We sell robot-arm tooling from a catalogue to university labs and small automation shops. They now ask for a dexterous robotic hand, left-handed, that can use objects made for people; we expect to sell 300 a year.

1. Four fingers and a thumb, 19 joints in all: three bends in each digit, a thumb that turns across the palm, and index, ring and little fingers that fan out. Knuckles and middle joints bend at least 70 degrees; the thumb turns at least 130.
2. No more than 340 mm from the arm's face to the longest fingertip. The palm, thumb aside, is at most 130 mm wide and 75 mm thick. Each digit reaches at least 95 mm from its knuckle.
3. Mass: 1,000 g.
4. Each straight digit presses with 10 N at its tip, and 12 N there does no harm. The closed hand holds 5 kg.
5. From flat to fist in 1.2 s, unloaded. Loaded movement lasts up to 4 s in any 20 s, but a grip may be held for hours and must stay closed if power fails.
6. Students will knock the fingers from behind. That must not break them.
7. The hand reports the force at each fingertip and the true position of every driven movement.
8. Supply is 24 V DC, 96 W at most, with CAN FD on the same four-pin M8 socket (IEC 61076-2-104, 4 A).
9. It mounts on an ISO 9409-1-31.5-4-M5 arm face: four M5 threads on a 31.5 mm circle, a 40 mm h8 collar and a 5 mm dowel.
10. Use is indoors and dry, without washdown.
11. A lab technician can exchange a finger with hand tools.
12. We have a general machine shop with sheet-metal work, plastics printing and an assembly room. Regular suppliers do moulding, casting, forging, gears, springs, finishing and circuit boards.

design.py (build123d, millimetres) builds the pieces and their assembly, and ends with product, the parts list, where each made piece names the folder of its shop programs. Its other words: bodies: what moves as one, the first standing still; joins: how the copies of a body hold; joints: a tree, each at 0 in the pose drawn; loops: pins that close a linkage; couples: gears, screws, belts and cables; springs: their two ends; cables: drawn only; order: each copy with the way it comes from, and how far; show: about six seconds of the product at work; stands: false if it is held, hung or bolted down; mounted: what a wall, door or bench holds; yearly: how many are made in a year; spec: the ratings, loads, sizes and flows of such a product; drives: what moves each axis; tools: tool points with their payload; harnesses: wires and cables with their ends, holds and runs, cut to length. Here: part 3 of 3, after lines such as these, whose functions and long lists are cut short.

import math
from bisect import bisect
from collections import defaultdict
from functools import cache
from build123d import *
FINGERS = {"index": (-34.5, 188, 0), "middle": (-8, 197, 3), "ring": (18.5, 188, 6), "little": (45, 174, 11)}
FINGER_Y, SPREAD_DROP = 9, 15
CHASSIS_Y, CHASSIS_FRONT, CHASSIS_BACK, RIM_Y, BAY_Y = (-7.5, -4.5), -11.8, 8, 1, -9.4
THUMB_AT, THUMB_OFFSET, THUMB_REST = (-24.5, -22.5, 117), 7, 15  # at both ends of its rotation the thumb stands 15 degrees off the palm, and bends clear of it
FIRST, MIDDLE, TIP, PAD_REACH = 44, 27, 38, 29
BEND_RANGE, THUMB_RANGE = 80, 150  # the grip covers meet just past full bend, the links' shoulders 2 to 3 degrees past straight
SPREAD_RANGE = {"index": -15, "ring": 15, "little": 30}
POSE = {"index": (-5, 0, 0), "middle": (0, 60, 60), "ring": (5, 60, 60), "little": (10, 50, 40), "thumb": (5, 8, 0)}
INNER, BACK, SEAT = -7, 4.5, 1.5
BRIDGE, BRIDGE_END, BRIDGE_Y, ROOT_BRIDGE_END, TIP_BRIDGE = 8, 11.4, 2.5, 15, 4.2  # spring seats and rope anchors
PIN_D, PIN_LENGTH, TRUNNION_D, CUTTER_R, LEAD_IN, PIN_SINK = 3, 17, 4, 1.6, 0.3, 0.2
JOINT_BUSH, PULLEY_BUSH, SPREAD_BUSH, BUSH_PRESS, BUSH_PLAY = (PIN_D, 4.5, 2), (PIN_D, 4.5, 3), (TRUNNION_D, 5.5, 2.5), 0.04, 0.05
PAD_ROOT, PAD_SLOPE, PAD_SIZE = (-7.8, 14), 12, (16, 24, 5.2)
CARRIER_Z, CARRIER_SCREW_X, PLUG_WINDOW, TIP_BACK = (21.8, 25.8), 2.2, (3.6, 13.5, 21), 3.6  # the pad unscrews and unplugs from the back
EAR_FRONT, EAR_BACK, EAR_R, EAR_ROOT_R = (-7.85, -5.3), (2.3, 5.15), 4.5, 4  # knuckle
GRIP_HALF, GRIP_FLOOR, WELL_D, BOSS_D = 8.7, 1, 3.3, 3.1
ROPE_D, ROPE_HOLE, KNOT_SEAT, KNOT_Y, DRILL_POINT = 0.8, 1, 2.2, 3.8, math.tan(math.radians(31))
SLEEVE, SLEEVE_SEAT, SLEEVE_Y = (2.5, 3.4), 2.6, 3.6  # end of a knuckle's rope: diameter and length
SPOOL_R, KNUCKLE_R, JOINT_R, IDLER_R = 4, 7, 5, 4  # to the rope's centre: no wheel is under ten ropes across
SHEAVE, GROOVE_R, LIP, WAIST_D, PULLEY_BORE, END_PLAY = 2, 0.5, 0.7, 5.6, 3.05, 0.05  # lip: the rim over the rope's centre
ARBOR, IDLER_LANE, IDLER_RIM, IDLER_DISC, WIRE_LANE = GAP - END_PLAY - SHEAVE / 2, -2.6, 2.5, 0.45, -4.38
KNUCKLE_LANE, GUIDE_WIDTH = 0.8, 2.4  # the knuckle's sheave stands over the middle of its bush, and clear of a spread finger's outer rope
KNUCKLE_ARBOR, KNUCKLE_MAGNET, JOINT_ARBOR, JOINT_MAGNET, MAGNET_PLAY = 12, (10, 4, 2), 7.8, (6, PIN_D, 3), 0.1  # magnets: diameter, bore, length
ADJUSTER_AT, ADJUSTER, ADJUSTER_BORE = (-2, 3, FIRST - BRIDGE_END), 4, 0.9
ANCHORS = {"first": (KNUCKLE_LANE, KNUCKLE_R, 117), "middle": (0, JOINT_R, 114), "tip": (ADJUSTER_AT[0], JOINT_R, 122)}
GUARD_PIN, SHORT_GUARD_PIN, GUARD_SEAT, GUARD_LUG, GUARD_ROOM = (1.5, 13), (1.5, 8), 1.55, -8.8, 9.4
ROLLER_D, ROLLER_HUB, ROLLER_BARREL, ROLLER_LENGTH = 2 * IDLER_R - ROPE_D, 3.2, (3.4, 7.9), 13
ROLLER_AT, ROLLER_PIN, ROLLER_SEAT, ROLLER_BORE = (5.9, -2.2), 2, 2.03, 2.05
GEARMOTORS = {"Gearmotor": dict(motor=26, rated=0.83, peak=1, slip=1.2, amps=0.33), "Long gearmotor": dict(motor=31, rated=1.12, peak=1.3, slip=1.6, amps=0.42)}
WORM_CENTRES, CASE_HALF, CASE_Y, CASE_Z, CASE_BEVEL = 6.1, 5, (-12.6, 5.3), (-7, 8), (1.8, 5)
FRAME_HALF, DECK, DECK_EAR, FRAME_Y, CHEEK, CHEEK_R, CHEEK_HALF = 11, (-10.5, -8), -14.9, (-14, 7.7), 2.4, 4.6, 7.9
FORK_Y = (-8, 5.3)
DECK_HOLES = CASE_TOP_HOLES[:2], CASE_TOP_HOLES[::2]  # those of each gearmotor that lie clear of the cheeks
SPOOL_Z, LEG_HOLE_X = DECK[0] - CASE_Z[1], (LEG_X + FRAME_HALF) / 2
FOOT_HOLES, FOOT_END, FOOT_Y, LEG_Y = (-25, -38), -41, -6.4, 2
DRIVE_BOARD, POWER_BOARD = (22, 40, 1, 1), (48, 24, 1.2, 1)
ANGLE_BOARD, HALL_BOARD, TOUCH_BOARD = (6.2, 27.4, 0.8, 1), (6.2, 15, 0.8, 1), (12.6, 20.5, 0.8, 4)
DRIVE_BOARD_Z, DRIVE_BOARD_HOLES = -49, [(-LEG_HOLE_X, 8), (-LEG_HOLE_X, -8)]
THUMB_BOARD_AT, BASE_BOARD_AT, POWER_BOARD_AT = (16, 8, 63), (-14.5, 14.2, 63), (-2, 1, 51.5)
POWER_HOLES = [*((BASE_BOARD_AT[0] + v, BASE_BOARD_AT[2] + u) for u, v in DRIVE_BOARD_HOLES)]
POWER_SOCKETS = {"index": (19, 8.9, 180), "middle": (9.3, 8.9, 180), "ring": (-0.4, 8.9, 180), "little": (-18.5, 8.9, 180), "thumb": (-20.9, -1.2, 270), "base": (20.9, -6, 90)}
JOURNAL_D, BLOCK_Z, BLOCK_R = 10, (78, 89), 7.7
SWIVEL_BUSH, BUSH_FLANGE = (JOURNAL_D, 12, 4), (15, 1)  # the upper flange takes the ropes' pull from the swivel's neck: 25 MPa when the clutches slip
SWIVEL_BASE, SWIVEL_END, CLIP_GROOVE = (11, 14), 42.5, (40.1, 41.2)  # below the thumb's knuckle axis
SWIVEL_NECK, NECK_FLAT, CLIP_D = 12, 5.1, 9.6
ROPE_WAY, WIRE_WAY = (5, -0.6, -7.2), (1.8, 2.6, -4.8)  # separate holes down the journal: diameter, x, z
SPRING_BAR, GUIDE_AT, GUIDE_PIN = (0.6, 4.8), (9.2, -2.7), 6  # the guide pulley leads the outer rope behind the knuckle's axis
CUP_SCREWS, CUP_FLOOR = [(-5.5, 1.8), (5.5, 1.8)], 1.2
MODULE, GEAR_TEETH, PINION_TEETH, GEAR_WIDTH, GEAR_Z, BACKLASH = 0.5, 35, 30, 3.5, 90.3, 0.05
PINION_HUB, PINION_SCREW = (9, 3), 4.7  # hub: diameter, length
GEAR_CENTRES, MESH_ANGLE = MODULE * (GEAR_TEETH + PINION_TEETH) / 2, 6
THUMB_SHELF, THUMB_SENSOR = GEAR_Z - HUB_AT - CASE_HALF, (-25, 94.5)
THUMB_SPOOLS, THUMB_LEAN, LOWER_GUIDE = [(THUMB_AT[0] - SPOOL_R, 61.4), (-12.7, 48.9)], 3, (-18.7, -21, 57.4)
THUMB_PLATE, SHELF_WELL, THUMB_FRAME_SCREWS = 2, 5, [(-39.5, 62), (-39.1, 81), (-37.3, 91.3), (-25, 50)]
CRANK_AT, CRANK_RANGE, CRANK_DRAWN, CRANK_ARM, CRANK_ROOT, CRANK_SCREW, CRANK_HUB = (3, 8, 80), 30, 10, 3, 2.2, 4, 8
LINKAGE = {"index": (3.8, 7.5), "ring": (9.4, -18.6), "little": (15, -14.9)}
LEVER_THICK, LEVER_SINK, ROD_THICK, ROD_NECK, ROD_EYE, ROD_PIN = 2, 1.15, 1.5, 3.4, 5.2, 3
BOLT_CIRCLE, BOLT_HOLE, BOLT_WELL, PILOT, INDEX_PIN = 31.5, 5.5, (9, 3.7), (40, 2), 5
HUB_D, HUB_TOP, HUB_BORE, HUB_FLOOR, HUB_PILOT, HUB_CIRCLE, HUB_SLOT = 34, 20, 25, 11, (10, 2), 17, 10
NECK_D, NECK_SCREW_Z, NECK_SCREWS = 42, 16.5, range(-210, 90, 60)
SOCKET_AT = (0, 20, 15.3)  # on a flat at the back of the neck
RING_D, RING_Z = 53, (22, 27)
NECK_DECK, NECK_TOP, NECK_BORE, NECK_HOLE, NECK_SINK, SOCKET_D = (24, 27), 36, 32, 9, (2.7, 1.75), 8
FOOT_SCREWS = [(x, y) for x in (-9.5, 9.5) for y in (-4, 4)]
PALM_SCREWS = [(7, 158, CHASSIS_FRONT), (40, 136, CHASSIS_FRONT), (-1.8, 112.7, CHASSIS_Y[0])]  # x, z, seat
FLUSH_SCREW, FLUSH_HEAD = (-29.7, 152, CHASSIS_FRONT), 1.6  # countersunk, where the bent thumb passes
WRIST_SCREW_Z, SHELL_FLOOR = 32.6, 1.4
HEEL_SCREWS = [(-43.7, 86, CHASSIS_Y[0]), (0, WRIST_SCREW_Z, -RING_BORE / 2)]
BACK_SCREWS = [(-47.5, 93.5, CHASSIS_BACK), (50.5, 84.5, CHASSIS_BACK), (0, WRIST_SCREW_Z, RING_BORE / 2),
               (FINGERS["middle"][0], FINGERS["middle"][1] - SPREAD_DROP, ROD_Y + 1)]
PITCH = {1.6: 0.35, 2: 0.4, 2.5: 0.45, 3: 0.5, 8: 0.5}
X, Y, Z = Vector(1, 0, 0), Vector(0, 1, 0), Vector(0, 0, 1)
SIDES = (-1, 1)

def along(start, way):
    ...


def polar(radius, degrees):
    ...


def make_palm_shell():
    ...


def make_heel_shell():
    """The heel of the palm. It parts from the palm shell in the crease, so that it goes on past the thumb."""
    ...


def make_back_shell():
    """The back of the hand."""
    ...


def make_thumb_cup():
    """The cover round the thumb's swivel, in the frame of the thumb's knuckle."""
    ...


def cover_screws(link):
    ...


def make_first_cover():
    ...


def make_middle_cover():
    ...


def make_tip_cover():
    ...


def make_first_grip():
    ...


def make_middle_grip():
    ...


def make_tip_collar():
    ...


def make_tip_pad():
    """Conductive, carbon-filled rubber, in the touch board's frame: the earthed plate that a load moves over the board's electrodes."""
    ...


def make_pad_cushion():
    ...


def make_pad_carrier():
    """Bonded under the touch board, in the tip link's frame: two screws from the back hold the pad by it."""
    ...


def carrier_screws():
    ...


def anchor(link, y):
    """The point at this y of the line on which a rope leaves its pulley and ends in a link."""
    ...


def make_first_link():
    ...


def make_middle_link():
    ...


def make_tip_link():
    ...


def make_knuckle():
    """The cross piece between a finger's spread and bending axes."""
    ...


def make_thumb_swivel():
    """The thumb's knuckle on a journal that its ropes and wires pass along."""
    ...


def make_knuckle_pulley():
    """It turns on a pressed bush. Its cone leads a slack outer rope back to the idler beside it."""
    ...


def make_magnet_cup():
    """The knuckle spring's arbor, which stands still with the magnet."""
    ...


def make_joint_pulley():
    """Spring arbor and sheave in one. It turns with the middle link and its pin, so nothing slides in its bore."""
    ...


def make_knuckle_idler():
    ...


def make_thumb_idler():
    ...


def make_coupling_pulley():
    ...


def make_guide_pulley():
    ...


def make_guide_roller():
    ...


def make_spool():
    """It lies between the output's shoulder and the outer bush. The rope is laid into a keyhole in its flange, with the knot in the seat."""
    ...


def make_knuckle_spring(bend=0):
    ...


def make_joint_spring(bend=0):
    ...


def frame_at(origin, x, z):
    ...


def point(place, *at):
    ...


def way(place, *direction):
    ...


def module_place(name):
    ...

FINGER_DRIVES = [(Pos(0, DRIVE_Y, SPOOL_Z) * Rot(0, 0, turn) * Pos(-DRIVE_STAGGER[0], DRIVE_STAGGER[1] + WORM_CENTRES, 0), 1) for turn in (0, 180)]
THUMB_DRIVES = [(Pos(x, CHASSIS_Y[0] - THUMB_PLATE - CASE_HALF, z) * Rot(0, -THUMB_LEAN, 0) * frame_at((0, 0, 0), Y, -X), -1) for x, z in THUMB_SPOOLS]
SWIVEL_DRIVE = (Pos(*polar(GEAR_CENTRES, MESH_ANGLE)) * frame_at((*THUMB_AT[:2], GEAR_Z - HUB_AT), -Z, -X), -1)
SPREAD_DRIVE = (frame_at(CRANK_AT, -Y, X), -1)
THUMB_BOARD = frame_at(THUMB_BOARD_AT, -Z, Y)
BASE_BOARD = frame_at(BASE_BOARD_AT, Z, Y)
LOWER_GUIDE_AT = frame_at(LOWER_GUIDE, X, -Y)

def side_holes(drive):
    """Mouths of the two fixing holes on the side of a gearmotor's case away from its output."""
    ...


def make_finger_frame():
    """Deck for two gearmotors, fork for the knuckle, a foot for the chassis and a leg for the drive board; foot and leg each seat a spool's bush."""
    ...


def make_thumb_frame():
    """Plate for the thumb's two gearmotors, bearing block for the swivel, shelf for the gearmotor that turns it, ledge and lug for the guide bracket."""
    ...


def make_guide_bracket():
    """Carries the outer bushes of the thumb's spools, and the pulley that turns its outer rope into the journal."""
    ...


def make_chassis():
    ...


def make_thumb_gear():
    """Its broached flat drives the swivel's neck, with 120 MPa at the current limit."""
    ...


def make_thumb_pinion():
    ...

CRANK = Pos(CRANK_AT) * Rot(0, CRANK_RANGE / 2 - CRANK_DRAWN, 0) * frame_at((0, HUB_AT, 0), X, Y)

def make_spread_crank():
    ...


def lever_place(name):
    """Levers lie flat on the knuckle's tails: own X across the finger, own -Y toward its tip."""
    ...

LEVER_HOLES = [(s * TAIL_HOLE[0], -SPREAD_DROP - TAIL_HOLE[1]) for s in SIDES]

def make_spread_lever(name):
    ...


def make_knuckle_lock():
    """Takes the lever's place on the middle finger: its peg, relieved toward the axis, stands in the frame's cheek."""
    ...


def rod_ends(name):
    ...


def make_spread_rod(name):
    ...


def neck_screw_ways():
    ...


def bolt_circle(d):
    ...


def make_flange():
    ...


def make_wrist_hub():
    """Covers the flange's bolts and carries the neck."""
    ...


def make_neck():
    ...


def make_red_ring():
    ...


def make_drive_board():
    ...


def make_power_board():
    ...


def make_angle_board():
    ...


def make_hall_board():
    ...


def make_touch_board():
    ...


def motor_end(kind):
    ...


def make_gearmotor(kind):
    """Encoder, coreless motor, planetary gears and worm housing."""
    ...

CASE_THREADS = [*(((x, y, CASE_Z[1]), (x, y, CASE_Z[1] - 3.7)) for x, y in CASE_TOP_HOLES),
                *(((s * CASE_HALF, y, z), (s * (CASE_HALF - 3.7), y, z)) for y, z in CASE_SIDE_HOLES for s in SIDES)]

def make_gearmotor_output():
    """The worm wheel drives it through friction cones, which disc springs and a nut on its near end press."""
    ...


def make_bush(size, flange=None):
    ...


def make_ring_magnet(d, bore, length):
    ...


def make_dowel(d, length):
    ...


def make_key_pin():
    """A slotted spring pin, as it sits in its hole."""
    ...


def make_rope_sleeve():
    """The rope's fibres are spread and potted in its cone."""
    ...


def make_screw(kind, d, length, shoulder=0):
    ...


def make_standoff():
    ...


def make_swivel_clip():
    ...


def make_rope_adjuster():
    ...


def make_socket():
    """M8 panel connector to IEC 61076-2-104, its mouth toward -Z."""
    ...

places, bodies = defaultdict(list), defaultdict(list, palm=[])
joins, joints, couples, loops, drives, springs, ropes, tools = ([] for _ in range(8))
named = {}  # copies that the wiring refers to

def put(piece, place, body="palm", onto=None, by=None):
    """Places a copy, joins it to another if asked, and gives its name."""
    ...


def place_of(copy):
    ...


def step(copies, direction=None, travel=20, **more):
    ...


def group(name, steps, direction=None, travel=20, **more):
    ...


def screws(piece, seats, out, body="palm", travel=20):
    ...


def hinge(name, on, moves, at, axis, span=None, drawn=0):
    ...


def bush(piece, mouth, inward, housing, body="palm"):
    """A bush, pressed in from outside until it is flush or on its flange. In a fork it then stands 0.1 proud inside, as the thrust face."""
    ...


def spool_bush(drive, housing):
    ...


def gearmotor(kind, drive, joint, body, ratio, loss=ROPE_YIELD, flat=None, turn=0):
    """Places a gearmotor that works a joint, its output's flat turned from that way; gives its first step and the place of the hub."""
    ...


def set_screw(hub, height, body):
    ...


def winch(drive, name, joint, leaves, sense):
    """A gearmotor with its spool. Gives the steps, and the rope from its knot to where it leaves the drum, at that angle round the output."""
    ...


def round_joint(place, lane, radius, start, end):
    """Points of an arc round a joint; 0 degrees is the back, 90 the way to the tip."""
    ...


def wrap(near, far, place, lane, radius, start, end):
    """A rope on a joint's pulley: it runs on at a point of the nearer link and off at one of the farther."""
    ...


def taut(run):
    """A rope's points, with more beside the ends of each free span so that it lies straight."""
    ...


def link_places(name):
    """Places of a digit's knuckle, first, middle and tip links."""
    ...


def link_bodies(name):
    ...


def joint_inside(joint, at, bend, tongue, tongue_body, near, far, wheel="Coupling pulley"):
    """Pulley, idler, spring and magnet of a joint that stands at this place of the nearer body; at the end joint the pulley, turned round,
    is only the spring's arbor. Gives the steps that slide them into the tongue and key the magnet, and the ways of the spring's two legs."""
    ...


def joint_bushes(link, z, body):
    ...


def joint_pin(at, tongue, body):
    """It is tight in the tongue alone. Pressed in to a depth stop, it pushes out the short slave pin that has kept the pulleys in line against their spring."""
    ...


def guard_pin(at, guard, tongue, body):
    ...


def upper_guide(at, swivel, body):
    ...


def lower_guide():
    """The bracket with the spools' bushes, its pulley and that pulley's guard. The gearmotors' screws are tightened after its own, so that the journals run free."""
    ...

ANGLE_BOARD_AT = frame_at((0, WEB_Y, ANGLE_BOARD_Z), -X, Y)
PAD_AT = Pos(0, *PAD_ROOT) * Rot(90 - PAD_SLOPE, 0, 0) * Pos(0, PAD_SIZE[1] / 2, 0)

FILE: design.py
def digit(name):
    """One digit from its knuckle to its pad; gives the steps that build it."""
    k, f, m, t = link_places(name)
    kb, fb, mb, tb = link_bodies(name)
    _, bend, curl = POSE[name]
    knuckle = put("Thumb swivel" if name == "thumb" else "Finger knuckle", k, kb)
    first, middle, tip = put("Finger first link", f, fb), put("Finger middle link", m, mb), put("Finger tip link", t, tb)
    angle = put("Angle board", f * ANGLE_BOARD_AT, fb, first, "glue")
    carrier = put("Pad carrier", t, tb)
    touch = put("Touch board", t * PAD_AT, tb, carrier, "glue")
    cushion = put("Pad cushion", t * PAD_AT * Pos(0, 0, TOUCH_BOARD[2]), tb, touch, "glue")
    pad = put("Finger tip pad", t * PAD_AT, tb, touch, "glue")  # conductive adhesive on the board's earth lands
    named[name] = dict(knuckle=knuckle, first=first, middle=middle, tip=tip, angle=angle, touch=touch)
    tools.append({"on": pad, "at": point(t * PAD_AT, 0, PAD_REACH - PAD_ROOT[1] - PAD_SIZE[1] / 2, PAD_SIZE[2]), "payload_kg": 1})

    thumb, outward = name == "thumb", way(t * PAD_AT, 0, 0, 1)
    root, root_legs = joint_inside(f"{name} knuckle", k, bend, knuckle, kb, kb, fb, "Thumb idler" if thumb else "Knuckle idler")
    root = [step(knuckle), *(upper_guide(k, knuckle, kb) if thumb else []), *root, guard_pin(k, "thumb" if thumb else "knuckle", knuckle, kb)]
    mid, mid_legs = joint_inside(f"{name} middle joint", f * Pos(0, 0, FIRST), curl, middle, mb, fb, mb)
    end, end_legs = joint_inside(f"{name} end joint", m * Pos(0, 0, MIDDLE), curl, middle, mb, mb, tb)
    steps = [step(middle), *mid, *end, guard_pin(m, "middle", middle, mb), guard_pin(m * Pos(0, 0, MIDDLE), "end", middle, mb),
             *group(f"{name} tip link", [step(tip), *joint_bushes(tip, 0, tb),
                                        *group(f"{name} pad", [step(touch), step(carrier, -outward, 8), step(cushion, outward, 8), step(pad, outward, 8)], way(t, 0, -1, 0), 14),
                                        screws("Pad screw", [point(t, x, TIP_BACK, z) for x, z in carrier_screws()], way(t, 0, 1, 0), tb)], end_legs[1], 20),
             joint_pin(t, middle, mb),
             *group(f"{name} first link", [step(first), step(angle, way(f, 0, 0, 1), 45), *joint_bushes(first, 0, fb), *joint_bushes(first, FIRST, fb)], mid_legs[0], 20),
             joint_pin(m, middle, mb),
             *group(f"{name} root", root, way(k, 0, 0, -1) if bend > 30 else -root_legs[1], 25),
             joint_pin(k, knuckle, kb)]
    named[name]["pinned"] = steps[-1]["put"][0]
    steps.append(screws("Rope adjuster", [point(f, *ADJUSTER_AT)], way(f, 0, 0, -1), fb, 8))
    steps.append(screws("Rope sleeve", [point(f, *anchor("first", SLEEVE_Y))], way(f, *anchor("first", 1) - anchor("first", 0)).normalized(), fb, 8))
    for link, place, body, grip in (("first", f, fb, "First grip cover"), ("tip", t, tb, "Tip collar"), ("middle", m, mb, "Middle grip cover")):
        back = way(place, 0, 1, 0)
        cover = put(f"{link.title()} back cover", place, body)
        swung = {"turn": {"at": f.position, "axis": way(f, 1, 0, 0), "angle": -9}}  # in over the swivel's base
        steps += [step(cover, way(f, 0, 0.28, 0.96), 60, **swung) if (name, link) == ("thumb", "first") else step(cover, back, 18), step(put(grip, place, body), -back, 8),
                  screws("Cover screw", [point(place, x, INNER - GRIP_FLOOR, z) for x, z in cover_screws(link)], -back, body)]
    return steps


def tendons(name, knuckle_rope, outer_rope):
    """The two drive ropes of a digit from their spools on, and the crossed rope that couples its outer joints."""
    k, f, m, t = link_places(name)
    kb, fb, mb, tb = link_bodies(name)
    _, bend, curl = POSE[name]
    mid, end = f * Pos(0, 0, FIRST), m * Pos(0, 0, MIDDLE)

    def ends(link, near, far, joint, place, lane, start, turned_by):
        _, radius, leaves = ANCHORS[link]
        return [*wrap(near, far, joint, lane, radius, start, leaves + turned_by), [far, point(place, *anchor(link, BACK))]]

    on_pulley, on_idler = (270, 17) if name == "thumb" else (197, -21)
    runs = [[*knuckle_rope, *ends("first", kb, fb, k, f, KNUCKLE_LANE, on_pulley, bend)],
            [*outer_rope, *wrap(kb, fb, k, IDLER_LANE, IDLER_R, on_idler, 12 + bend), *ends("middle", fb, mb, mid, m, 0, 190, curl)],
            [*([fb, point(f * Pos(ADJUSTER_AT), 0, 0, z)] for z in (-1.5, ADJUSTER)), *wrap(fb, mb, mid, IDLER_LANE, JOINT_R, -17, 22 + curl),
             *ends("tip", mb, tb, end, t, IDLER_LANE, 202, curl)]]
    ropes.extend({"d": ROPE_D, "finish": "#b9bbbd plastic", "through": taut(run)} for run in runs)
    for joint, radius in (("knuckle", KNUCKLE_R), ("middle joint", JOINT_R)):
        couples.append({"follows": f"{name} {joint} spool", "drive": f"{name} {joint}", "ratio": radius / SPOOL_R, "cable": True})
    couples.append({"follows": f"{name} end joint", "drive": f"{name} middle joint", "ratio": 1, "cable": True})


def finger_module(name):
    """A finger with its frame, two gearmotors and drive board; gives the steps that build it and screw it to the chassis."""
    at, k, body = module_place(name), link_places(name)[0], link_bodies(name)[0]
    up = way(at, 0, 0, 1)
    frame = put("Finger frame", at)
    steps = [step(frame), *(bush("Spread bush", point(at, 0, y + s * CHEEK, 0), Y * -s, frame) for y, s in zip(FORK_Y, SIDES)),
             *(spool_bush((at * case, out), frame) for case, out in FINGER_DRIVES)]
    runs = []
    for (case, out), joint, holes in zip(FINGER_DRIVES, ("knuckle", "middle joint"), DECK_HOLES):
        built, rope = winch((at * case, out), name, joint, 198, -1)
        runs.append(rope)
        steps += [*group(f"{name} {joint} drive", built, way(at * case, -1, 0, 0), 25),
                  screws("Drive screw", [point(at * case, x, y, CASE_Z[1] + DECK[1] - DECK[0]) for x, y in holes], up)]
    for s in SIDES * (name in SPREAD_RANGE):
        x, z = s * ROLLER_AT[0], ROLLER_AT[1]
        steps += [step(put("Guide roller", at * along((x, sum(FORK_Y) / 2 - ROLLER_LENGTH / 2, z), Y)), up, 15),
                  step(put("Roller pin", at * along((x, FRAME_Y[1] - 0.05, z), -Y), "palm", frame, "glue"), Y, 22)]  # retaining compound
    steps += group(name, digit(name), way(k, 0, 0, 1), 20)
    tendons(name, runs[0], [*runs[1], *[["palm", point(at, IDLER_R - ROLLER_AT[0], -2.2, ROLLER_AT[1])]] * (name in SPREAD_RANGE)])
    steps += [step(put("Trunnion pin", at * along((0, y, 0), Y * s), body, named[name]["knuckle"], "press"), Y * s, 10) for y, s in ((EAR_FRONT[1], -1), (EAR_BACK[0], 1))]
    lever = lever_place(name)
    steps += [step(put("Knuckle lock" if name == "middle" else f"{name.title()} spread lever", lever, body), Y, 10),
              screws("Lever screw", [point(lever, *seat, LEVER_THICK + (name == "middle")) for seat in LEVER_HOLES], Y, body)]
    if name != "middle":
        hinge(f"{name} spread", "palm", body, at.position, Y, SPREAD_RANGE[name], POSE[name][0])
    steps += drive_board(name, at * frame_at((0, FRAME_Y[1], DRIVE_BOARD_Z), -X, Y))
    named[name]["frame"] = frame
    return [*group(f"{name} module", steps, path=[Y * 6, up * 90]),
            screws("Frame screw", [point(at, -LEG_HOLE_X, CHASSIS_Y[0] - FINGER_Y, z) for z in FOOT_HOLES], -Y)]


def drive_board(name, at):
    named[f"{name} board"] = put("Drive board", at)
    fixing = screws("Board screw", [point(at, *seat, DRIVE_BOARD[2]) for seat in DRIVE_BOARD_HOLES], Y)
    named[f"{name} board fixed"] = fixing["put"][0]
    return [step(named[f"{name} board"], Y), fixing]

def thumb_module():
    x, y, _ = THUMB_AT
    k, body, ratio = link_places("thumb")[0], link_bodies("thumb")[0], GEAR_TEETH / PINION_TEETH
    frame = named["thumb frame"] = put("Thumb frame", Pos())
    steps = [step(frame), *(bush("Swivel bush", (x, y, z), inward, frame) for z, inward in zip(BLOCK_Z, (Z, -Z)))]
    named["thumb sensor"] = put("Hall board", frame_at((THUMB_SENSOR[0], CHASSIS_Y[0] - THUMB_PLATE + HALL_BOARD[2], THUMB_SENSOR[1]), Z, -Y), "palm", frame, "glue")
    steps.append(step(named["thumb sensor"], -Y))

    turn = THUMB_REST + POSE["thumb"][0]
    first, hub = gearmotor("Long gearmotor", SWIVEL_DRIVE, "thumb rotation", "thumb pinion", ratio,
                           flat=polar(1, 180 + MESH_ANGLE + 180 / PINION_TEETH - (turn - MESH_ANGLE) * ratio))
    pinion = put("Thumb pinion", hub, "thumb pinion")
    steps += [*group("thumb rotation drive", [first, step(pinion, Z, 10), set_screw(hub, PINION_SCREW, "thumb pinion")], Z, 25),
              screws("Drive screw", [mouth - Z * THUMB_PLATE for mouth in side_holes(SWIVEL_DRIVE)], -Z)]
    built = digit("thumb")
    swivel, wheel_at = named["thumb"]["knuckle"], Pos(x, y, GEAR_Z) * Rot(0, 0, turn)
    wheel = put("Thumb gear", wheel_at, body, swivel, "glue")  # retaining compound takes up the play of its flat
    steps += group("thumb", [*built, step(put("Thumb cup", k, body), -Z, 45),
                             screws("Cup screw", [point(k, u, SWIVEL_BASE[1] + CUP_FLOOR, v) for u, v in CUP_SCREWS], -Z, body),
                             step(put("Swivel magnet", wheel_at * Pos(0, 0, GEAR_WIDTH), body, swivel, "glue"), -Z, 26), step(wheel, -Z, 26)], Z, 25)
    steps.append(step(put("Swivel clip", Pos(x, y, THUMB_AT[2] - CLIP_GROOVE[1]) * Rot(0, 0, 180), body, swivel, "snap"), -Z, 10))
    hinge("thumb rotation", "palm", body, THUMB_AT, Z, THUMB_RANGE, POSE["thumb"][0])
    hinge("thumb pinion", "palm", "thumb pinion", hub.position, Z)
    couples.append({"follows": "thumb pinion", "drive": "thumb rotation", "ratio": -ratio, "between": [pinion, wheel]})

    runs = []
    for drive, joint, leaves, sense in zip(THUMB_DRIVES, ("knuckle", "middle joint"), (90, -55), (1, -1)):
        built, rope = winch(drive, "thumb", joint, leaves - THUMB_LEAN, sense)
        runs.append(rope)
        steps += [*group(f"thumb {joint} drive", built, path=[Y * -1.9, Z * -2, Y * -25]), screws("Drive screw", [mouth + Y * THUMB_PLATE for mouth in side_holes(drive)], Y)]
    steps += lower_guide()
    tendons("thumb", runs[0], [*runs[1], *(["palm", point(LOWER_GUIDE_AT, *polar(IDLER_R, angle))] for angle in (215, 198, 180)),
                               *([body, at] for at in round_joint(k * Pos(0, *GUIDE_AT), IDLER_LANE, IDLER_R, 270, 197))])
    return [*group("thumb module", steps, -Y, 30), screws("Drive screw", [(u, CHASSIS_Y[0] - THUMB_PLATE, v) for u, v in THUMB_FRAME_SCREWS], -Y)]


def spread_drive():
    first, hub = gearmotor("Gearmotor", SPREAD_DRIVE, "spread", "spread crank", 1, 1, way(CRANK, -1, 0, 0))
    crank = put("Spread crank", CRANK, "spread crank")
    magnet = put("Base magnet", CRANK, "spread crank", crank, "glue")
    x, y, z = CRANK_AT
    named["spread sensor"] = put("Hall board", frame_at((x + 0.5, y + CASE_HALF, z + 9.5), -Z, Y), "palm", named["spread"], "glue")
    hinge("spread", "palm", "spread crank", CRANK_AT, -Y, CRANK_RANGE, CRANK_DRAWN)
    built = [first, step(named["spread sensor"], Y, 8), *group("spread crank", [step(crank), step(magnet, -Y, 5)], Y, 12), set_screw(hub, CRANK_SCREW, "spread crank")]
    return [*group("spread drive", built, Y, 25), screws("Drive screw", [mouth - Y * 2 for mouth in side_holes(SPREAD_DRIVE)], -Y)]


def spread_rods():
    steps = []
    for name in LINKAGE:
        (low, high), body = rod_ends(name), f"{name} rod"
        rod = put(f"{name.title()} spread rod", frame_at(low + Y * 0.1, (high - low).cross(Y), Y), body)
        steps += [step(rod, Y, 8), screws("Shoulder screw", [low], Y, "spread crank"), screws("Shoulder screw", [high], Y, link_bodies(name)[0])]
        hinge(body, "spread crank", body, low, Y)
        loops.append({"between": [body, link_bodies(name)[0]], "at": high, "axis": Y})
    return steps


def power_board():
    named["power board"] = put("Power board", frame_at(POWER_BOARD_AT, -X, Y))
    return [step(named["power board"], Y), screws("Standoff", [(x, POWER_BOARD_AT[1] + POWER_BOARD[2], z) for x, z in POWER_HOLES], Y)]


def wrist():
    flange = [step(put("Flange", Pos())), step(put("Wrist hub", Pos()), Z), screws("Hub screw", [(*at, HUB_FLOOR) for at in bolt_circle(HUB_CIRCLE)], Z)]
    neck = [step(put("Neck", Pos())), step(put("Socket", frame_at(SOCKET_AT, X, -Y)), Y), step(put("Red ring", Pos(0, 0, RING_Z[0]), "palm", "Neck-1", "glue"), Z)]
    return [*group("neck", neck, -Z),
            screws("Foot screw", [(x, y, NECK_DECK[0]) for x, y in FOOT_SCREWS], -Z, travel=30), *group("flange", flange, -Z),
            *(screws("Neck screw", [out * (NECK_D / 2 - 0.3) + Z * NECK_SCREW_Z], out) for out in neck_screw_ways())]


def shell(piece, out, seats, *round_fingers):
    return [step(put(piece, Pos()), path=[out * 20, *round_fingers, out * 20]), screws("Shell screw", [Vector(x, y, z) + out * SHELL_FLOOR for x, z, y in seats], out, travel=30)]


order = [step(put("Chassis", Pos())), *spread_drive(), *power_board(), *wrist(),
         *(s for name in FINGERS for s in finger_module(name)), *drive_board("thumb", THUMB_BOARD), *drive_board("base", BASE_BOARD), *spread_rods(),
         *shell("Palm shell", -Y, PALM_SCREWS, -Z * 40), screws("Flush screw", [(FLUSH_SCREW[0], FLUSH_SCREW[2] - FLUSH_HEAD, FLUSH_SCREW[1])], -Y),
         *thumb_module(), *shell("Heel shell", -Y, HEEL_SCREWS), *shell("Back shell", Y, BACK_SCREWS)]


# ======================================================================== Wiring
harnesses = []
SENSOR_WIRES = [("+3V3", "AWG32 flex brown", 0.01), ("GND", "AWG32 flex black", 0.01), ("SDA", "AWG32 flex grey", 0), ("SCL", "AWG32 flex black", 0)]  # the least that a JST SH contact crimps
BUS_WIRES = [("+24V", "AWG26 PTFE red", 0.96), ("GND", "AWG26 PTFE black", 0.96), ("CANH", "AWG30 PTFE yellow", 0), ("CANL", "AWG30 PTFE green", 0)]
INLET_WIRES = [("VIN", "AWG22 PTFE brown", 4), ("CANH", "AWG24 PTFE white", 0), ("GND", "AWG22 PTFE blue", 4), ("CANL", "AWG24 PTFE black", 0)]  # as the M8 socket's pins
# Free lengths from end to hold to end
LENGTHS = {"touch": (7, 64, 7), "sensors": (5, 60, 14), "knuckle motor": (23,), "middle joint motor": (33,), "thumb sensors": (5, 47, 47, 65),
           "thumb knuckle motor": (46,), "thumb middle joint motor": (38,), "thumb rotation motor": (56, 110), "spread motor": (30,), "spread sensor": (45,),
           "thumb sensor": (39,), "sensor link": (25,), "index bus": (33, 34), "middle bus": (42, 27), "ring bus": (35, 39), "little bus": (48,), "thumb bus": (36,),
           "base bus": (32,), "inlet": (40,)}


def harness(name, after, start, stops, end, wires, cover=None):
    """One run of wires, pin to pin; a stop is a point on its way or a hold."""
    lengths = iter(LENGTHS.get(name) or LENGTHS[name.partition(" ")[2]])
    run, holds = ["a", next(lengths)], {}
    for stop in stops:
        if isinstance(stop, dict):
            holds[key := f"h{len(holds) + 1}"] = stop
        run += [key, next(lengths)] if isinstance(stop, dict) else [stop]
    harnesses.append({"name": name, "after": after, "ends": {"a": start, "b": end}, "holds": holds, "runs": [{"via": [*run, "b"], **({"cover": cover} if cover else {})}],
                      "wires": [[net, f"a.{pin}", f"b.{pin}", wire, amps] for pin, (net, wire, amps) in enumerate(wires, 1)]})


def socket(name, ref, **more):
    return {"board": named[f"{name} board"], "ref": ref, **more}


def pads(copy, ref, *out):
    return {"board": copy, "ref": ref, "out": way(place_of(copy), *out).normalized()}


def potted(copy, x, y, z):
    """A bead of glue on a board, which keeps the flexing from its solder joints."""
    return {"by": "glue", "on": copy, "at": point(place_of(copy), x, y, z), "along": way(place_of(copy), x / 2, y, 1.5 * z).normalized(), "after": copy}


def taped(x, z, direction):
    return {"by": "tape", "on": "Chassis-1", "at": (x, CHASSIS_Y[1] + 1.1, z), "along": direction}


def motor_lead(joint, node, ref, after, stops):
    case, kind, m = place_of(named[joint]), named[joint].rpartition("-")[0], {"J2": "A", "J3": "B"}[ref]
    amps = GEARMOTORS[kind]["amps"]
    wires = [("+3V3", "orange", 0.01), ("GND", "brown", 0.01), (f"ENC_{m}1", "yellow", 0), (f"ENC_{m}2", "white", 0), (f"MOT_{m}1", "red", amps), (f"MOT_{m}2", "black", amps)]
    lead = {"on": named[joint], "by": "lead", "at": point(case, 0, -WORM_CENTRES, motor_end(kind)), "out": way(case, 0, 0, -1), "row": way(case, 1, 0, 0), "pitch": 0.7}
    harness(f"{joint} motor", after, lead, stops, socket(node, ref, keyed=f"marked {m} on plug and socket"), [(net, f"AWG32 PTFE {colour}", amps) for net, colour, amps in wires])


def round_waist(place, start, end):
    return round_joint(place, WIRE_LANE, WAIST_D / 2 + 1, start, end)


def digit_wires(name, stops):
    """The sensor bus of a digit, in its own lane beside the ropes. It crosses between the coupled joints, so that its length there hardly changes."""
    (_, f, m, t), curl, parts = link_places(name), POSE[name][2], named[name]
    harness(f"{name} touch", parts["pinned"], pads(parts["angle"], "J2", 0, 1, 0.3),
            [potted(parts["angle"], 1.9, 8.5, 1.8), point(f, WIRE_LANE, -4, FIRST - 6), *round_waist(m, 175, 150), point(m, WIRE_LANE, -1.1, 6),
             point(m, -3.8, 0, MIDDLE / 2), *round_waist(m * Pos(0, 0, MIDDLE), -15, 25 + curl),
             point(t, -3.6, 0, 9), {"by": "glue", "on": parts["tip"], "at": point(t, -2.6, 2, 14.6), "along": way(t, 0.35, 0.25, 0.9)}],  # a dab of silicone, which peels off
            {"board": parts["touch"], "ref": "J1", "fitted_in_place": True}, SENSOR_WIRES)
    harness(f"{name} sensors", parts["pinned"], pads(parts["angle"], "J1", 0, -1, 0.3), [potted(parts["angle"], 1.8, -6.4, 2), *stops],
            socket(name, "J4", after="@thumb module" if name == "thumb" else named[f"{name} board fixed"], fitted_in_place=True), SENSOR_WIRES)


def wiring():
    for name in FINGERS:
        at, (k, f, *_), done = module_place(name), link_places(name), named[f"{name} board fixed"]
        digit_wires(name, [point(f, WIRE_LANE, -0.5, BRIDGE), *round_waist(k, 30 + POSE[name][1], 15), point(k, -4.2, 6.5, -5.5), point(at, 2.6, 9, 1),
                           {"tie": named[name]["frame"], "at": point(at, LEG_HOLE_X, FRAME_Y[1] + 0.9, -14), "along": way(at, 0, 0, -1), "after": done}])
        for joint, ref, stop in (("knuckle", "J3", (-5.4, 5.5, -78)), ("middle joint", "J2", (10.5, 2, -77))):
            motor_lead(f"{name} {joint}", name, ref, done, [point(at, *stop)])
    (k, f, *_), done = link_places("thumb"), "@thumb module"
    digit_wires("thumb", [point(f, WIRE_LANE, -3.8, BRIDGE), *round_waist(k, 185, 215), point(k, -4, 2.5, -8.8), point(k, 0, 6, -10.4), point(k, 2.8, 6.6, -7.2),
                          {"by": "glue", "on": named["thumb"]["knuckle"], "at": point(k, WIRE_WAY[1], SWIVEL_BASE[0], WIRE_WAY[2]), "along": -Z, "after": named["thumb"]["knuckle"]},
                          point(k, WIRE_WAY[1], SWIVEL_END, WIRE_WAY[2]),
                          {"by": "glue", "on": named["thumb knuckle"], "at": (-34, -20.5, 70.5), "along": -X, "after": "@lower guide"},
                          (-43, -14, 71.5), (-43, -5, 73), (-32, 3, 72)])
    motor_lead("thumb knuckle", "thumb", "J2", done, [(34, -13, 70), (41, -6, 69.5), (45, 6, 68.5)])
    motor_lead("thumb middle joint", "thumb", "J3", done, [(38, -11.5, 58), (34.5, -6, 60), (43, 6, 58.5)])
    motor_lead("thumb rotation", "base", "J2", done,
               [(47.5, -11, 84), (41, -6, 82), (31, -1, 86), (24, 1.7, 92), taped(14.5, 96.5, -X), (5, 2, 97), (-19, 3.5, 96), (-36, 0, 92), (-44, 0, 78), (-44, 12, 60)])
    motor_lead("spread", "base", "J3", named["base board fixed"], [(-48, 12, 78)])
    harness("spread sensor", named["base board fixed"], pads(named["spread sensor"], "J1", 0, -1, 0.4), [(15, 15, 85), (15, 15.5, 62)], socket("base", "J4"), SENSOR_WIRES)
    inline = {"on": named["spread"], "by": "PicoBlade 4", "at": (-14, 16.3, 87), "row": X}  # the thumb module unplugs here
    harness("sensor link", named["base board fixed"], pads(named["spread sensor"], "J2", 0, 1, 0.4), [(-8, 16.5, 84), (-11, 16.5, 78)], {**inline, "out": -Z},
            [({"SDA": "SCL>SDA", "SCL": "SDA>SCL"}.get(net, net), *rest) for net, *rest in SENSOR_WIRES])
    harness("thumb sensor", named["thumb sensor"], {**inline, "out": Z, "mates": "sensor link.b", "after": done}, [(-14, 10, 98), (-13, -7, 96)], pads(named["thumb sensor"], "J1", 0, -1, 0.4), SENSOR_WIRES)
    routes = {"index": [(-32, 1, 107), taped(-27, 96, -Z), (-25, -1.5, 78)], "middle": [(-11, 0, 114), taped(-9.5, 90, -Z)], "ring": [(6, 3, 108), taped(-1.5, 100, (-0.6, 0, -0.8)), (-6, -1, 90), (-5.5, 0, 76)],
              "little": [(30, 3, 92), (17, 3, 78)], "thumb": [(31, -4, 59), (30, 1, 52)], "base": [(-33, 2.5, 59), (-35, 3.5, 50)]}
    for number, name in enumerate(POWER_SOCKETS, 2):
        later = {"after": f"@{name} module"} if name in FINGERS else {}  # a finger module brings its cable with it
        harness(f"{name} bus", named[f"{name} board fixed"], socket(name, "J1"), [stop | later if isinstance(stop, dict) else stop for stop in routes[name]],
                socket("power", f"J{number}", keyed="all outlets are alike", **later), [(f"+24V>+24V_{number}", *BUS_WIRES[0][1:]), *BUS_WIRES[1:]], "twisted")
    leads = {"on": "Socket-1", "by": "lead", "at": Vector(SOCKET_AT) - Y * 4, "out": -Y, "row": X, "pitch": 1.3}
    harness("inlet", "@neck", leads, [(0, 1, NECK_DECK[0])], socket("power", "J1", out=-Z, fitted_in_place=True), INLET_WIRES)


wiring()

if __name__ == "__main__":
    assembly = Compound(children=[
        *[place * make_chassis() for place in places["Chassis"]],  # Chassis
        *[place * make_neck() for place in places["Neck"]],  # Neck
        *[place * make_red_ring() for place in places["Red ring"]],  # Red ring
        *[place * make_flange() for place in places["Flange"]],  # Flange
        *[place * make_wrist_hub() for place in places["Wrist hub"]],  # Wrist hub
        *[place * make_palm_shell() for place in places["Palm shell"]],  # Palm shell
        *[place * make_heel_shell() for place in places["Heel shell"]],  # Heel shell
        *[place * make_back_shell() for place in places["Back shell"]],  # Back shell
        *[place * make_thumb_cup() for place in places["Thumb cup"]],  # Thumb cup
        *[place * make_finger_frame() for place in places["Finger frame"]],  # Finger frame
        *[place * make_thumb_frame() for place in places["Thumb frame"]],  # Thumb frame
        *[place * make_guide_bracket() for place in places["Guide bracket"]],  # Guide bracket
        *[place * make_knuckle() for place in places["Finger knuckle"]],  # Finger knuckle
        *[place * make_thumb_swivel() for place in places["Thumb swivel"]],  # Thumb swivel
        *[place * make_first_link() for place in places["Finger first link"]],  # Finger first link
        *[place * make_middle_link() for place in places["Finger middle link"]],  # Finger middle link
        *[place * make_tip_link() for place in places["Finger tip link"]],  # Finger tip link
        *[place * make_first_cover() for place in places["First back cover"]],  # First back cover
        *[place * make_middle_cover() for place in places["Middle back cover"]],  # Middle back cover
        *[place * make_tip_cover() for place in places["Tip back cover"]],  # Tip back cover
        *[place * make_first_grip() for place in places["First grip cover"]],  # First grip cover
        *[place * make_middle_grip() for place in places["Middle grip cover"]],  # Middle grip cover
        *[place * make_tip_collar() for place in places["Tip collar"]],  # Tip collar
        *[place * make_tip_pad() for place in places["Finger tip pad"]],  # Finger tip pad
        *[place * make_pad_cushion() for place in places["Pad cushion"]],  # Pad cushion
        *[place * make_pad_carrier() for place in places["Pad carrier"]],  # Pad carrier
        *[place * make_knuckle_pulley() for place in places["Knuckle pulley"]],  # Knuckle pulley
        *[place * make_magnet_cup() for place in places["Magnet cup"]],  # Magnet cup
        *[place * make_joint_pulley() for place in places["Joint pulley"]],  # Joint pulley
        *[place * make_knuckle_idler() for place in places["Knuckle idler"]],  # Knuckle idler
        *[place * make_thumb_idler() for place in places["Thumb idler"]],  # Thumb idler
        *[place * make_guide_pulley() for place in places["Guide pulley"]],  # Guide pulley
        *[place * make_coupling_pulley() for place in places["Coupling pulley"]],  # Coupling pulley
        *[place * make_guide_roller() for place in places["Guide roller"]],  # Guide roller
        *[place * make_spool() for place in places["Spool"]],  # Spool
        *[place * make_knuckle_spring() for place in places["Knuckle spring"]],  # Knuckle spring
        *[place * make_knuckle_spring(8) for place in places["Knuckle spring at 8 degrees"]],  # Knuckle spring at 8 degrees
        *[place * make_knuckle_spring(50) for place in places["Knuckle spring at 50 degrees"]],  # Knuckle spring at 50 degrees
        *[place * make_knuckle_spring(60) for place in places["Knuckle spring at 60 degrees"]],  # Knuckle spring at 60 degrees
        *[place * make_joint_spring() for place in places["Joint spring"]],  # Joint spring
        *[place * make_joint_spring(40) for place in places["Joint spring at 40 degrees"]],  # Joint spring at 40 degrees
        *[place * make_joint_spring(60) for place in places["Joint spring at 60 degrees"]],  # Joint spring at 60 degrees
        *[place * make_thumb_gear() for place in places["Thumb gear"]],  # Thumb gear
        *[place * make_thumb_pinion() for place in places["Thumb pinion"]],  # Thumb pinion
        *[place * make_spread_crank() for place in places["Spread crank"]],  # Spread crank
        *[place * make_knuckle_lock() for place in places["Knuckle lock"]],  # Knuckle lock
        *[place * make_spread_lever("index") for place in places["Index spread lever"]],  # Index spread lever
        *[place * make_spread_lever("ring") for place in places["Ring spread lever"]],  # Ring spread lever
        *[place * make_spread_lever("little") for place in places["Little spread lever"]],  # Little spread lever
        *[place * make_spread_rod("index") for place in places["Index spread rod"]],  # Index spread rod
        *[place * make_spread_rod("ring") for place in places["Ring spread rod"]],  # Ring spread rod
        *[place * make_spread_rod("little") for place in places["Little spread rod"]],  # Little spread rod
        *[place * make_power_board() for place in places["Power board"]],  # Power board
        *[place * make_drive_board() for place in places["Drive board"]],  # Drive board
        *[place * make_angle_board() for place in places["Angle board"]],  # Angle board
        *[place * make_hall_board() for place in places["Hall board"]],  # Hall board
        *[place * make_touch_board() for place in places["Touch board"]],  # Touch board
        *[place * make_gearmotor("Gearmotor") for place in places["Gearmotor"]],  # Gearmotor
        *[place * make_gearmotor_output() for place in places["Gearmotor output"]],  # Gearmotor output
        *[place * make_gearmotor("Long gearmotor") for place in places["Long gearmotor"]],  # Long gearmotor
        *[place * make_gearmotor_output() for place in places["Long gearmotor output"]],  # Long gearmotor output
        *[place * make_bush(JOINT_BUSH) for place in places["Joint bush"]],  # Joint bush
        *[place * make_bush(JOINT_BUSH) for place in places["Spool bush"]],  # Spool bush
        *[place * make_bush(PULLEY_BUSH) for place in places["Pulley bush"]],  # Pulley bush
        *[place * make_bush(SPREAD_BUSH) for place in places["Spread bush"]],  # Spread bush
        *[place * make_bush(SWIVEL_BUSH, BUSH_FLANGE) for place in places["Swivel bush"]],  # Swivel bush
        *[place * make_ring_magnet(*KNUCKLE_MAGNET) for place in places["Knuckle magnet"]],  # Knuckle magnet
        *[place * make_ring_magnet(*JOINT_MAGNET) for place in places["Joint magnet"]],  # Joint magnet
        *[place * make_ring_magnet(16, SWIVEL_NECK, 2) for place in places["Swivel magnet"]],  # Swivel magnet
        *[place * make_ring_magnet(12, CRANK_HUB, 1) for place in places["Base magnet"]],  # Base magnet
        *[place * make_dowel(PIN_D, PIN_LENGTH) for place in places["Joint pin"]],  # Joint pin
        *[place * make_dowel(TRUNNION_D, 6) for place in places["Trunnion pin"]],  # Trunnion pin
        *[place * make_dowel(ROLLER_PIN, 18) for place in places["Roller pin"]],  # Roller pin
        *[place * make_dowel(*GUARD_PIN) for place in places["Guard pin"]],  # Guard pin
        *[place * make_dowel(*SHORT_GUARD_PIN) for place in places["Short guard pin"]],  # Short guard pin
        *[place * make_key_pin() for place in places["Key pin"]],  # Key pin
        *[place * make_dowel(PIN_D, GUIDE_PIN) for place in places["Guide pin"]],  # Guide pin
        *[place * make_screw("tapping", 1.6, 13) for place in places["Cover screw"]],  # Cover screw
        *[place * make_screw("tapping", 1.6, 6) for place in places["Pad screw"]],  # Pad screw
        *[place * make_screw("cap", 2, 5) for place in places["Drive screw"]],  # Drive screw
        *[place * make_screw("cap", 2, 8) for place in places["Frame screw"]],  # Frame screw
        *[place * make_screw("pan", 2, 4) for place in places["Board screw"]],  # Board screw
        *[place * make_screw("pan", 2, 4) for place in places["Shell screw"]],  # Shell screw
        *[place * make_screw("countersunk", 2, 4) for place in places["Flush screw"]],  # Flush screw
        *[place * make_screw("pan", 1.6, 4) for place in places["Cup screw"]],  # Cup screw
        *[place * make_screw("countersunk", 2, 6) for place in places["Lever screw"]],  # Lever screw
        *[place * make_screw("countersunk", 2, 6) for place in places["Bracket screw"]],  # Bracket screw
        *[place * make_screw("countersunk", 2.5, 8) for place in places["Neck screw"]],  # Neck screw
        *[place * make_screw("cap", 3, 8) for place in places["Foot screw"]],  # Foot screw
        *[place * make_screw("cap", 3, 8) for place in places["Hub screw"]],  # Hub screw
        *[place * make_screw("set", 2, 3) for place in places["Set screw"]],  # Set screw
        *[place * make_screw("shoulder", 2, 2, ROD_THICK + 0.2) for place in places["Shoulder screw"]],  # Shoulder screw
        *[place * make_standoff() for place in places["Standoff"]],  # Standoff
        *[place * make_rope_adjuster() for place in places["Rope adjuster"]],  # Rope adjuster
        *[place * make_rope_sleeve() for place in places["Rope sleeve"]],  # Rope sleeve
        *[place * make_swivel_clip() for place in places["Swivel clip"]],  # Swivel clip
        *[place * make_socket() for place in places["Socket"]],  # Socket
    ])

BLACK, GREY, GRIP_GREY, WHITE = "#1c1c1f anodised aluminium", "#454447 plastic", "#5c5d62 plastic", "#f6f6f4 plastic"


def made(folder, material, finish):
    return {"folder": folder, "material": material, "finish": finish}


def thread(male, d, start, end):
    return {"male": male, "d": d, "pitch": PITCH[d], "from": start, "to": end}


def drive_unit(kind, grams):
    size = GEARMOTORS[kind]
    name = (f"coreless DC gear motor, motor 13 x {size['motor']}, 24 V, with encoder, planetary gears and self-locking worm, 800:1, 25 rpm free, {size['rated']} N m at 19 rpm for 5 s in 20, "
            f"slip clutch set to {size['slip']} N m, output in bronze bearings for 300 N radial")
    return {kind: {"bought": name, "finish": "steel", "grams": grams, "threads": [thread(False, 2, *ends) for ends in CASE_THREADS]},
            f"{kind} output": {"bought": name, "finish": "steel", "grams": 2}}


def plain_bush(size, grams):
    return {"bought": f"dry plain bearing bush {size}, PEEK with carbon fibre and solid lubricant, 150 MPa, bore +0.04 to +0.06 once pressed in", "finish": "black plastic", "grams": grams}


def dowel(size, grams):
    return {"bought": f"hardened and ground dowel pin, {size}", "material": "bearing steel 100Cr6", "finish": "steel", "grams": grams}


def magnet(size, grams):
    return {"bought": f"NdFeB ring magnet {size}, magnetised across, for an angle encoder", "finish": "nickel", "grams": grams}


def hand(rotation=None, spread=None, **digits):
    move = {f"{name} {joint}": angle - drawn for name, angles in digits.items() for joint, angle, drawn in zip(("knuckle", "middle joint"), angles, POSE[name][1:])}
    if rotation is not None:
        move["thumb rotation"] = rotation - POSE["thumb"][0]
    if spread is not None:
        move["spread"] = spread - CRANK_DRAWN
    return move


OPEN = dict.fromkeys(FINGERS, (0, 0))

product = {
    "name": "Dexterous robot hand, left, 19 joints, tendon driven",
    "yearly": 300,
    "pieces": {
        "Chassis": made("chassis", "aluminium 6061-T6", "aluminium"),
        "Neck": made("neck", "aluminium 6061-T6", BLACK),
        "Red ring": made("red_ring", "aluminium 6061-T6", "#e01e3c anodised aluminium"),
        "Flange": made("flange", "aluminium 6061-T6", "#4a484e anodised aluminium"),
        "Wrist hub": made("wrist_hub", "aluminium 6061-T6", BLACK),
        "Palm shell": made("palm_shell", "PA12", GREY),
        "Heel shell": made("heel_shell", "PA12", GREY),
        "Back shell": made("back_shell", "PA12", WHITE),
        "Thumb cup": made("thumb_cup", "PA12", GREY),
        "Finger frame": made("finger_frame", "aluminium 7075-T6", BLACK),
        "Thumb frame": made("thumb_frame", "aluminium 6061-T6", BLACK),
        "Guide bracket": made("guide_bracket", "aluminium 7075-T6", BLACK),
        "Finger knuckle": made("knuckle", "aluminium 7075-T6", BLACK),
        "Thumb swivel": made("thumb_swivel", "aluminium 7075-T6", BLACK),
        "Finger first link": made("first_link", "aluminium 7075-T6", BLACK),
        "Finger middle link": made("middle_link", "aluminium 7075-T6", BLACK),
        "Finger tip link": made("tip_link", "aluminium 7075-T6", BLACK),
        "First back cover": made("first_cover", "PC-ABS", WHITE),
        "Middle back cover": made("middle_cover", "PC-ABS", WHITE),
        "Tip back cover": made("tip_cover", "PC-ABS", WHITE),
        "First grip cover": made("first_grip", "PC-ABS", GRIP_GREY),
        "Middle grip cover": made("middle_grip", "PC-ABS", GRIP_GREY),
        "Tip collar": made("tip_collar", "PC-ABS", GRIP_GREY),
        "Finger tip pad": made("tip_pad", "rubber NBR", "#3a383f rubber"),
        "Pad cushion": made("pad_cushion", "foam", "black foam"),
        "Pad carrier": made("pad_carrier", "PA12", WHITE),
        "Magnet cup": made("magnet_cup", "aluminium 7075-T6", BLACK),
        "Knuckle pulley": made("knuckle_pulley", "aluminium 7075-T6", BLACK),
        "Joint pulley": made("joint_pulley", "aluminium 7075-T6", BLACK),
        "Knuckle idler": made("knuckle_idler", "phosphor bronze", "bronze"),
        "Thumb idler": made("thumb_idler", "phosphor bronze", "bronze"),
        "Guide pulley": made("guide_pulley", "phosphor bronze", "bronze"),
        "Coupling pulley": made("coupling_pulley", "aluminium 7075-T6", "#9a9a98 anodised aluminium"),
        "Guide roller": made("guide_roller", "aluminium 7075-T6", "#9a9a98 anodised aluminium"),
        "Spool": made("spool", "aluminium 7075-T6", BLACK),
        "Knuckle spring": made("knuckle_spring", "stainless spring steel 301", "stainless steel"),
        "Knuckle spring at 8 degrees": made("knuckle_spring_8", "stainless spring steel 301", "stainless steel"),
        "Knuckle spring at 50 degrees": made("knuckle_spring_50", "stainless spring steel 301", "stainless steel"),
        "Knuckle spring at 60 degrees": made("knuckle_spring_60", "stainless spring steel 301", "stainless steel"),
        "Joint spring": made("joint_spring", "stainless spring steel 301", "stainless steel"),
        "Joint spring at 40 degrees": made("joint_spring_40", "stainless spring steel 301", "stainless steel"),
        "Joint spring at 60 degrees": made("joint_spring_60", "stainless spring steel 301", "stainless steel"),
        "Thumb gear": made("thumb_gear", "alloy steel 42CrMo4", "blackened steel"),
        "Thumb pinion": made("thumb_pinion", "alloy steel 42CrMo4", "blackened steel"),
        "Spread crank": made("spread_crank", "aluminium 7075-T6", BLACK),
        "Knuckle lock": made("knuckle_lock", "aluminium 7075-T6", BLACK),
        "Index spread lever": made("spread_lever_index", "stainless steel 304", "stainless steel"),
        "Ring spread lever": made("spread_lever_ring", "stainless steel 304", "stainless steel"),
        "Little spread lever": made("spread_lever_little", "stainless steel 304", "stainless steel"),
        "Index spread rod": made("spread_rod_index", "stainless steel 304", "stainless steel"),
        "Ring spread rod": made("spread_rod_ring", "stainless steel 304", "stainless steel"),
        "Little spread rod": made("spread_rod_little", "stainless steel 304", "stainless steel"),
        "Power board": made("power_board", "FR4", "green plastic"),
        "Drive board": made("drive_board", "FR4", "green plastic"),
        "Angle board": made("angle_board", "FR4", "black plastic"),
        "Hall board": made("hall_board", "FR4", "green plastic"),
        "Touch board": made("touch_board", "FR4", "green plastic"),
        **drive_unit("Gearmotor", 34),
        **drive_unit("Long gearmotor", 37),
        "Joint bush": plain_bush("3 x 4.5 x 2", 0.025),
        "Spool bush": plain_bush("3 x 4.5 x 2", 0.025),
        "Pulley bush": plain_bush("3 x 4.5 x 3", 0.04),
        "Spread bush": plain_bush("4 x 5.5 x 2.5", 0.04),
        "Swivel bush": plain_bush("10 x 12 x 5, flange 15 x 1", 0.34),
        "Knuckle magnet": magnet("10 x 4 x 2", 0.99),
        "Joint magnet": magnet("6 x 3 x 3", 0.47),
        "Swivel magnet": magnet("16 x 12 x 2", 1.3),
        "Base magnet": magnet("12 x 8 x 1", 0.5),
        "Joint pin": dowel("3 m6 x 17", 0.94),
        "Guide pin": dowel("3 m6 x 6", 0.33),
        "Guard pin": dowel("1.5 m6 x 13", 0.18),
        "Short guard pin": dowel("1.5 m6 x 8", 0.11),
        "Key pin": {"bought": "slotted spring pin ISO 8752, 1 x 4, austenitic stainless", "finish": "stainless steel", "grams": 0.016},
        "Trunnion pin": dowel("4 m6 x 6", 0.58),
        "Roller pin": dowel("2 m6 x 18", 0.44),
        "Cover screw": {"bought": "TAPPING 1.6x13", "finish": "blackened steel"},
        "Pad screw": {"bought": "TAPPING 1.6x6", "finish": "blackened steel"},
        "Drive screw": {"bought": "ISO4762 M2x5", "finish": "blackened steel"},
        "Frame screw": {"bought": "ISO4762 M2x8", "finish": "blackened steel"},
        "Board screw": {"bought": "ISO7045 M2x4", "finish": "blackened steel"},
        "Shell screw": {"bought": "ISO7045 M2x4", "finish": "blackened steel"},
        "Flush screw": {"bought": "ISO10642 M2x4", "finish": "blackened steel"},
        "Cup screw": {"bought": "ISO7045 M1.6x4", "finish": "blackened steel"},
        "Lever screw": {"bought": "ISO10642 M2x6", "finish": "blackened steel"},
        "Bracket screw": {"bought": "ISO10642 M2x6", "finish": "blackened steel"},
        "Neck screw": {"bought": "ISO10642 M2.5x8", "finish": "stainless steel"},
        "Foot screw": {"bought": "ISO4762 M3x8", "finish": "blackened steel"},
        "Hub screw": {"bought": "ISO4762 M3x8", "finish": "blackened steel"},
        "Set screw": {"bought": "ISO4026 M2x3", "finish": "blackened steel"},
        "Shoulder screw": {"bought": "low-head shoulder screw 3 x 1.7, M2", "finish": "steel", "grams": 0.25, "threads": [thread(True, 2, (0, 0, 0), (0, 0, -2))]},
        "Standoff": {"bought": "hexagon standoff M2 x 12, male-female", "finish": "brass", "grams": 1,
                     "threads": [thread(True, 2, (0, 0, 0), (0, 0, -4)), thread(False, 2, (0, 0, 12), (0, 0, 7))]},
        "Rope adjuster": {"bought": "vented hexagon screw M2 x 4, mouths rounded, thread lock", "finish": "stainless steel", "grams": 0.1, "threads": [thread(True, 2, (0, 0, 0), (0, 0, -ADJUSTER))]},
        "Rope sleeve": {"bought": "cable end sleeve 2.5 x 3.4 with a conical bore, potted on its rope, 900 N", "finish": "stainless steel", "grams": 0.08},
        "Swivel clip": {"bought": "circlip DIN 471, 10 x 1", "material": "spring steel", "finish": "blackened steel", "grams": 0.4},
        "Socket": {"bought": "M8 panel connector, 4 pins, 30 V 4 A, with leads", "finish": "nickel", "grams": 5, "threads": [thread(True, 8, (0, 0, 0), (0, 0, 4))]},
    },
    "bodies": bodies,
    "joins": joins,  # screws in metal take medium thread lock; the covers' screws take none, as it cracks PC-ABS
    "joints": joints,
    "loops": loops,  # the crank's 30 degrees give each spread range to within 0.7 degrees
    "couples": couples,
    "springs": springs,
    # 10 N at a straight finger's pad asks 174 N of the outer rope. That pulls the knuckle back over its idler, so the knuckle's rope carries 247 N (the thumb's 257).
    # The spools give these ropes 191 and 258 N rated, 230 and 299 N (12 N at the pad) at the current limit. Each torque here is for its rope alone
    # The gearmotors are rated for the seconds of a move; their worms then hold without current. From 17 N at a pad the clutches slip, with at most
    # 330 and 435 N in the ropes, and the angle sensors give the joints' places again.
    "drives": drives,
    "tools": tools,  # the 10 N that each digit presses with; the 5 kg lies on the fingers' middle links, see the loads

    # Rails: 24 V, 4 A from the host through the M8 socket and the "inlet" plug to the power board (4 A fuse, reverse-polarity switch, 32.5 V surge
    # clamp); six outlets fused at 1 A feed the drive boards by the "bus" cables, which also carry CAN FD. Each drive board makes its own 3.3 V, 0.1 A.
    # Motors: 12 x 24 V, 0.36 A (long) and 0.27 A rated, each on a DRV8231A bridge whose mean current is held to 0.42 or 0.33 A and which trips at 0.67 A; its "motor" lead
    # also brings the encoder to a timer input. The ten bending motors take 3.2 A at rated load and 3.8 at the limit; the nodes keep the sum of all under 4 A.
    # Sensors: 12 Hall angle sensors and 5 touch pads on the I2C bus of their drive board ("sensor" and "touch" wires), and a thermistor on each of the 6 boards.
    # Stop: the host's stop button cuts the 24 V, and a node stops when the bus falls silent. The nodes share their joints' angles, and let the thumb touch a finger only with its pad. The worms hold the grip, so there are no brakes.
    # Ropes: pre-stretched UHMWPE braid that breaks at 1100 N. A knuckle's rope comes with its potted sleeve; the other ends are stopper knots set in epoxy, good for 550 N,
    # and at a spool the dead turn leaves them 240 N at most. A rope is changed without a press. A spool winds its rope in when its joint opens or its pad's force falls; the adjuster sets the coupling rope.
    "cables": ropes,
    "harnesses": harnesses,
    "order": order,  # in service the back and heel shells come off, then the thumb module (four screws, five plugs), then the palm shell
    "stands": False,
    "mounted": ["Flange-1"],
    "show": [
        {"move": hand(spread=CRANK_RANGE - 1, **OPEN), "seconds": 1.2},
        {"move": hand(spread=1, rotation=63), "seconds": 0.8},
        {"move": hand(index=(41.5, 37), thumb=(34.7, 25)), "seconds": 1},
        {"move": hand(rotation=105, index=(0, 0), thumb=(5, 0)), "seconds": 0.8},
        {"move": hand(thumb=(15, 35), **dict.fromkeys(FINGERS, (65, 65))), "seconds": 1.2},
        {"move": hand(POSE["thumb"][0], CRANK_DRAWN, **{name: pose[1:] for name, pose in POSE.items()}), "seconds": 1.2},
    ],
    "spec": {"grams": 1000, "volts": 24, "watts": 96, "mates": [["Flange-1", f"PCD {BOLT_CIRCLE}"]],
             "loads": [{"on": "Finger frame-2", "newtons": 50, "way": Y},  # the whole 5 kg lying on the fingers' roots
                       # 5 kg in the closed hand, on the four fingers' middle links
                       *({"on": f"Finger middle link-{k}", "newtons": 12.3, "way": way(place_of(f"Finger middle link-{k}"), 0, 1, 0)} for k in range(1, 5)),
                       *({"on": f"Finger tip pad-{k}", "newtons": 12, "way": way(place_of(f"Finger tip pad-{k}"), 0, 0, -1)} for k in (1, 5))]},
}
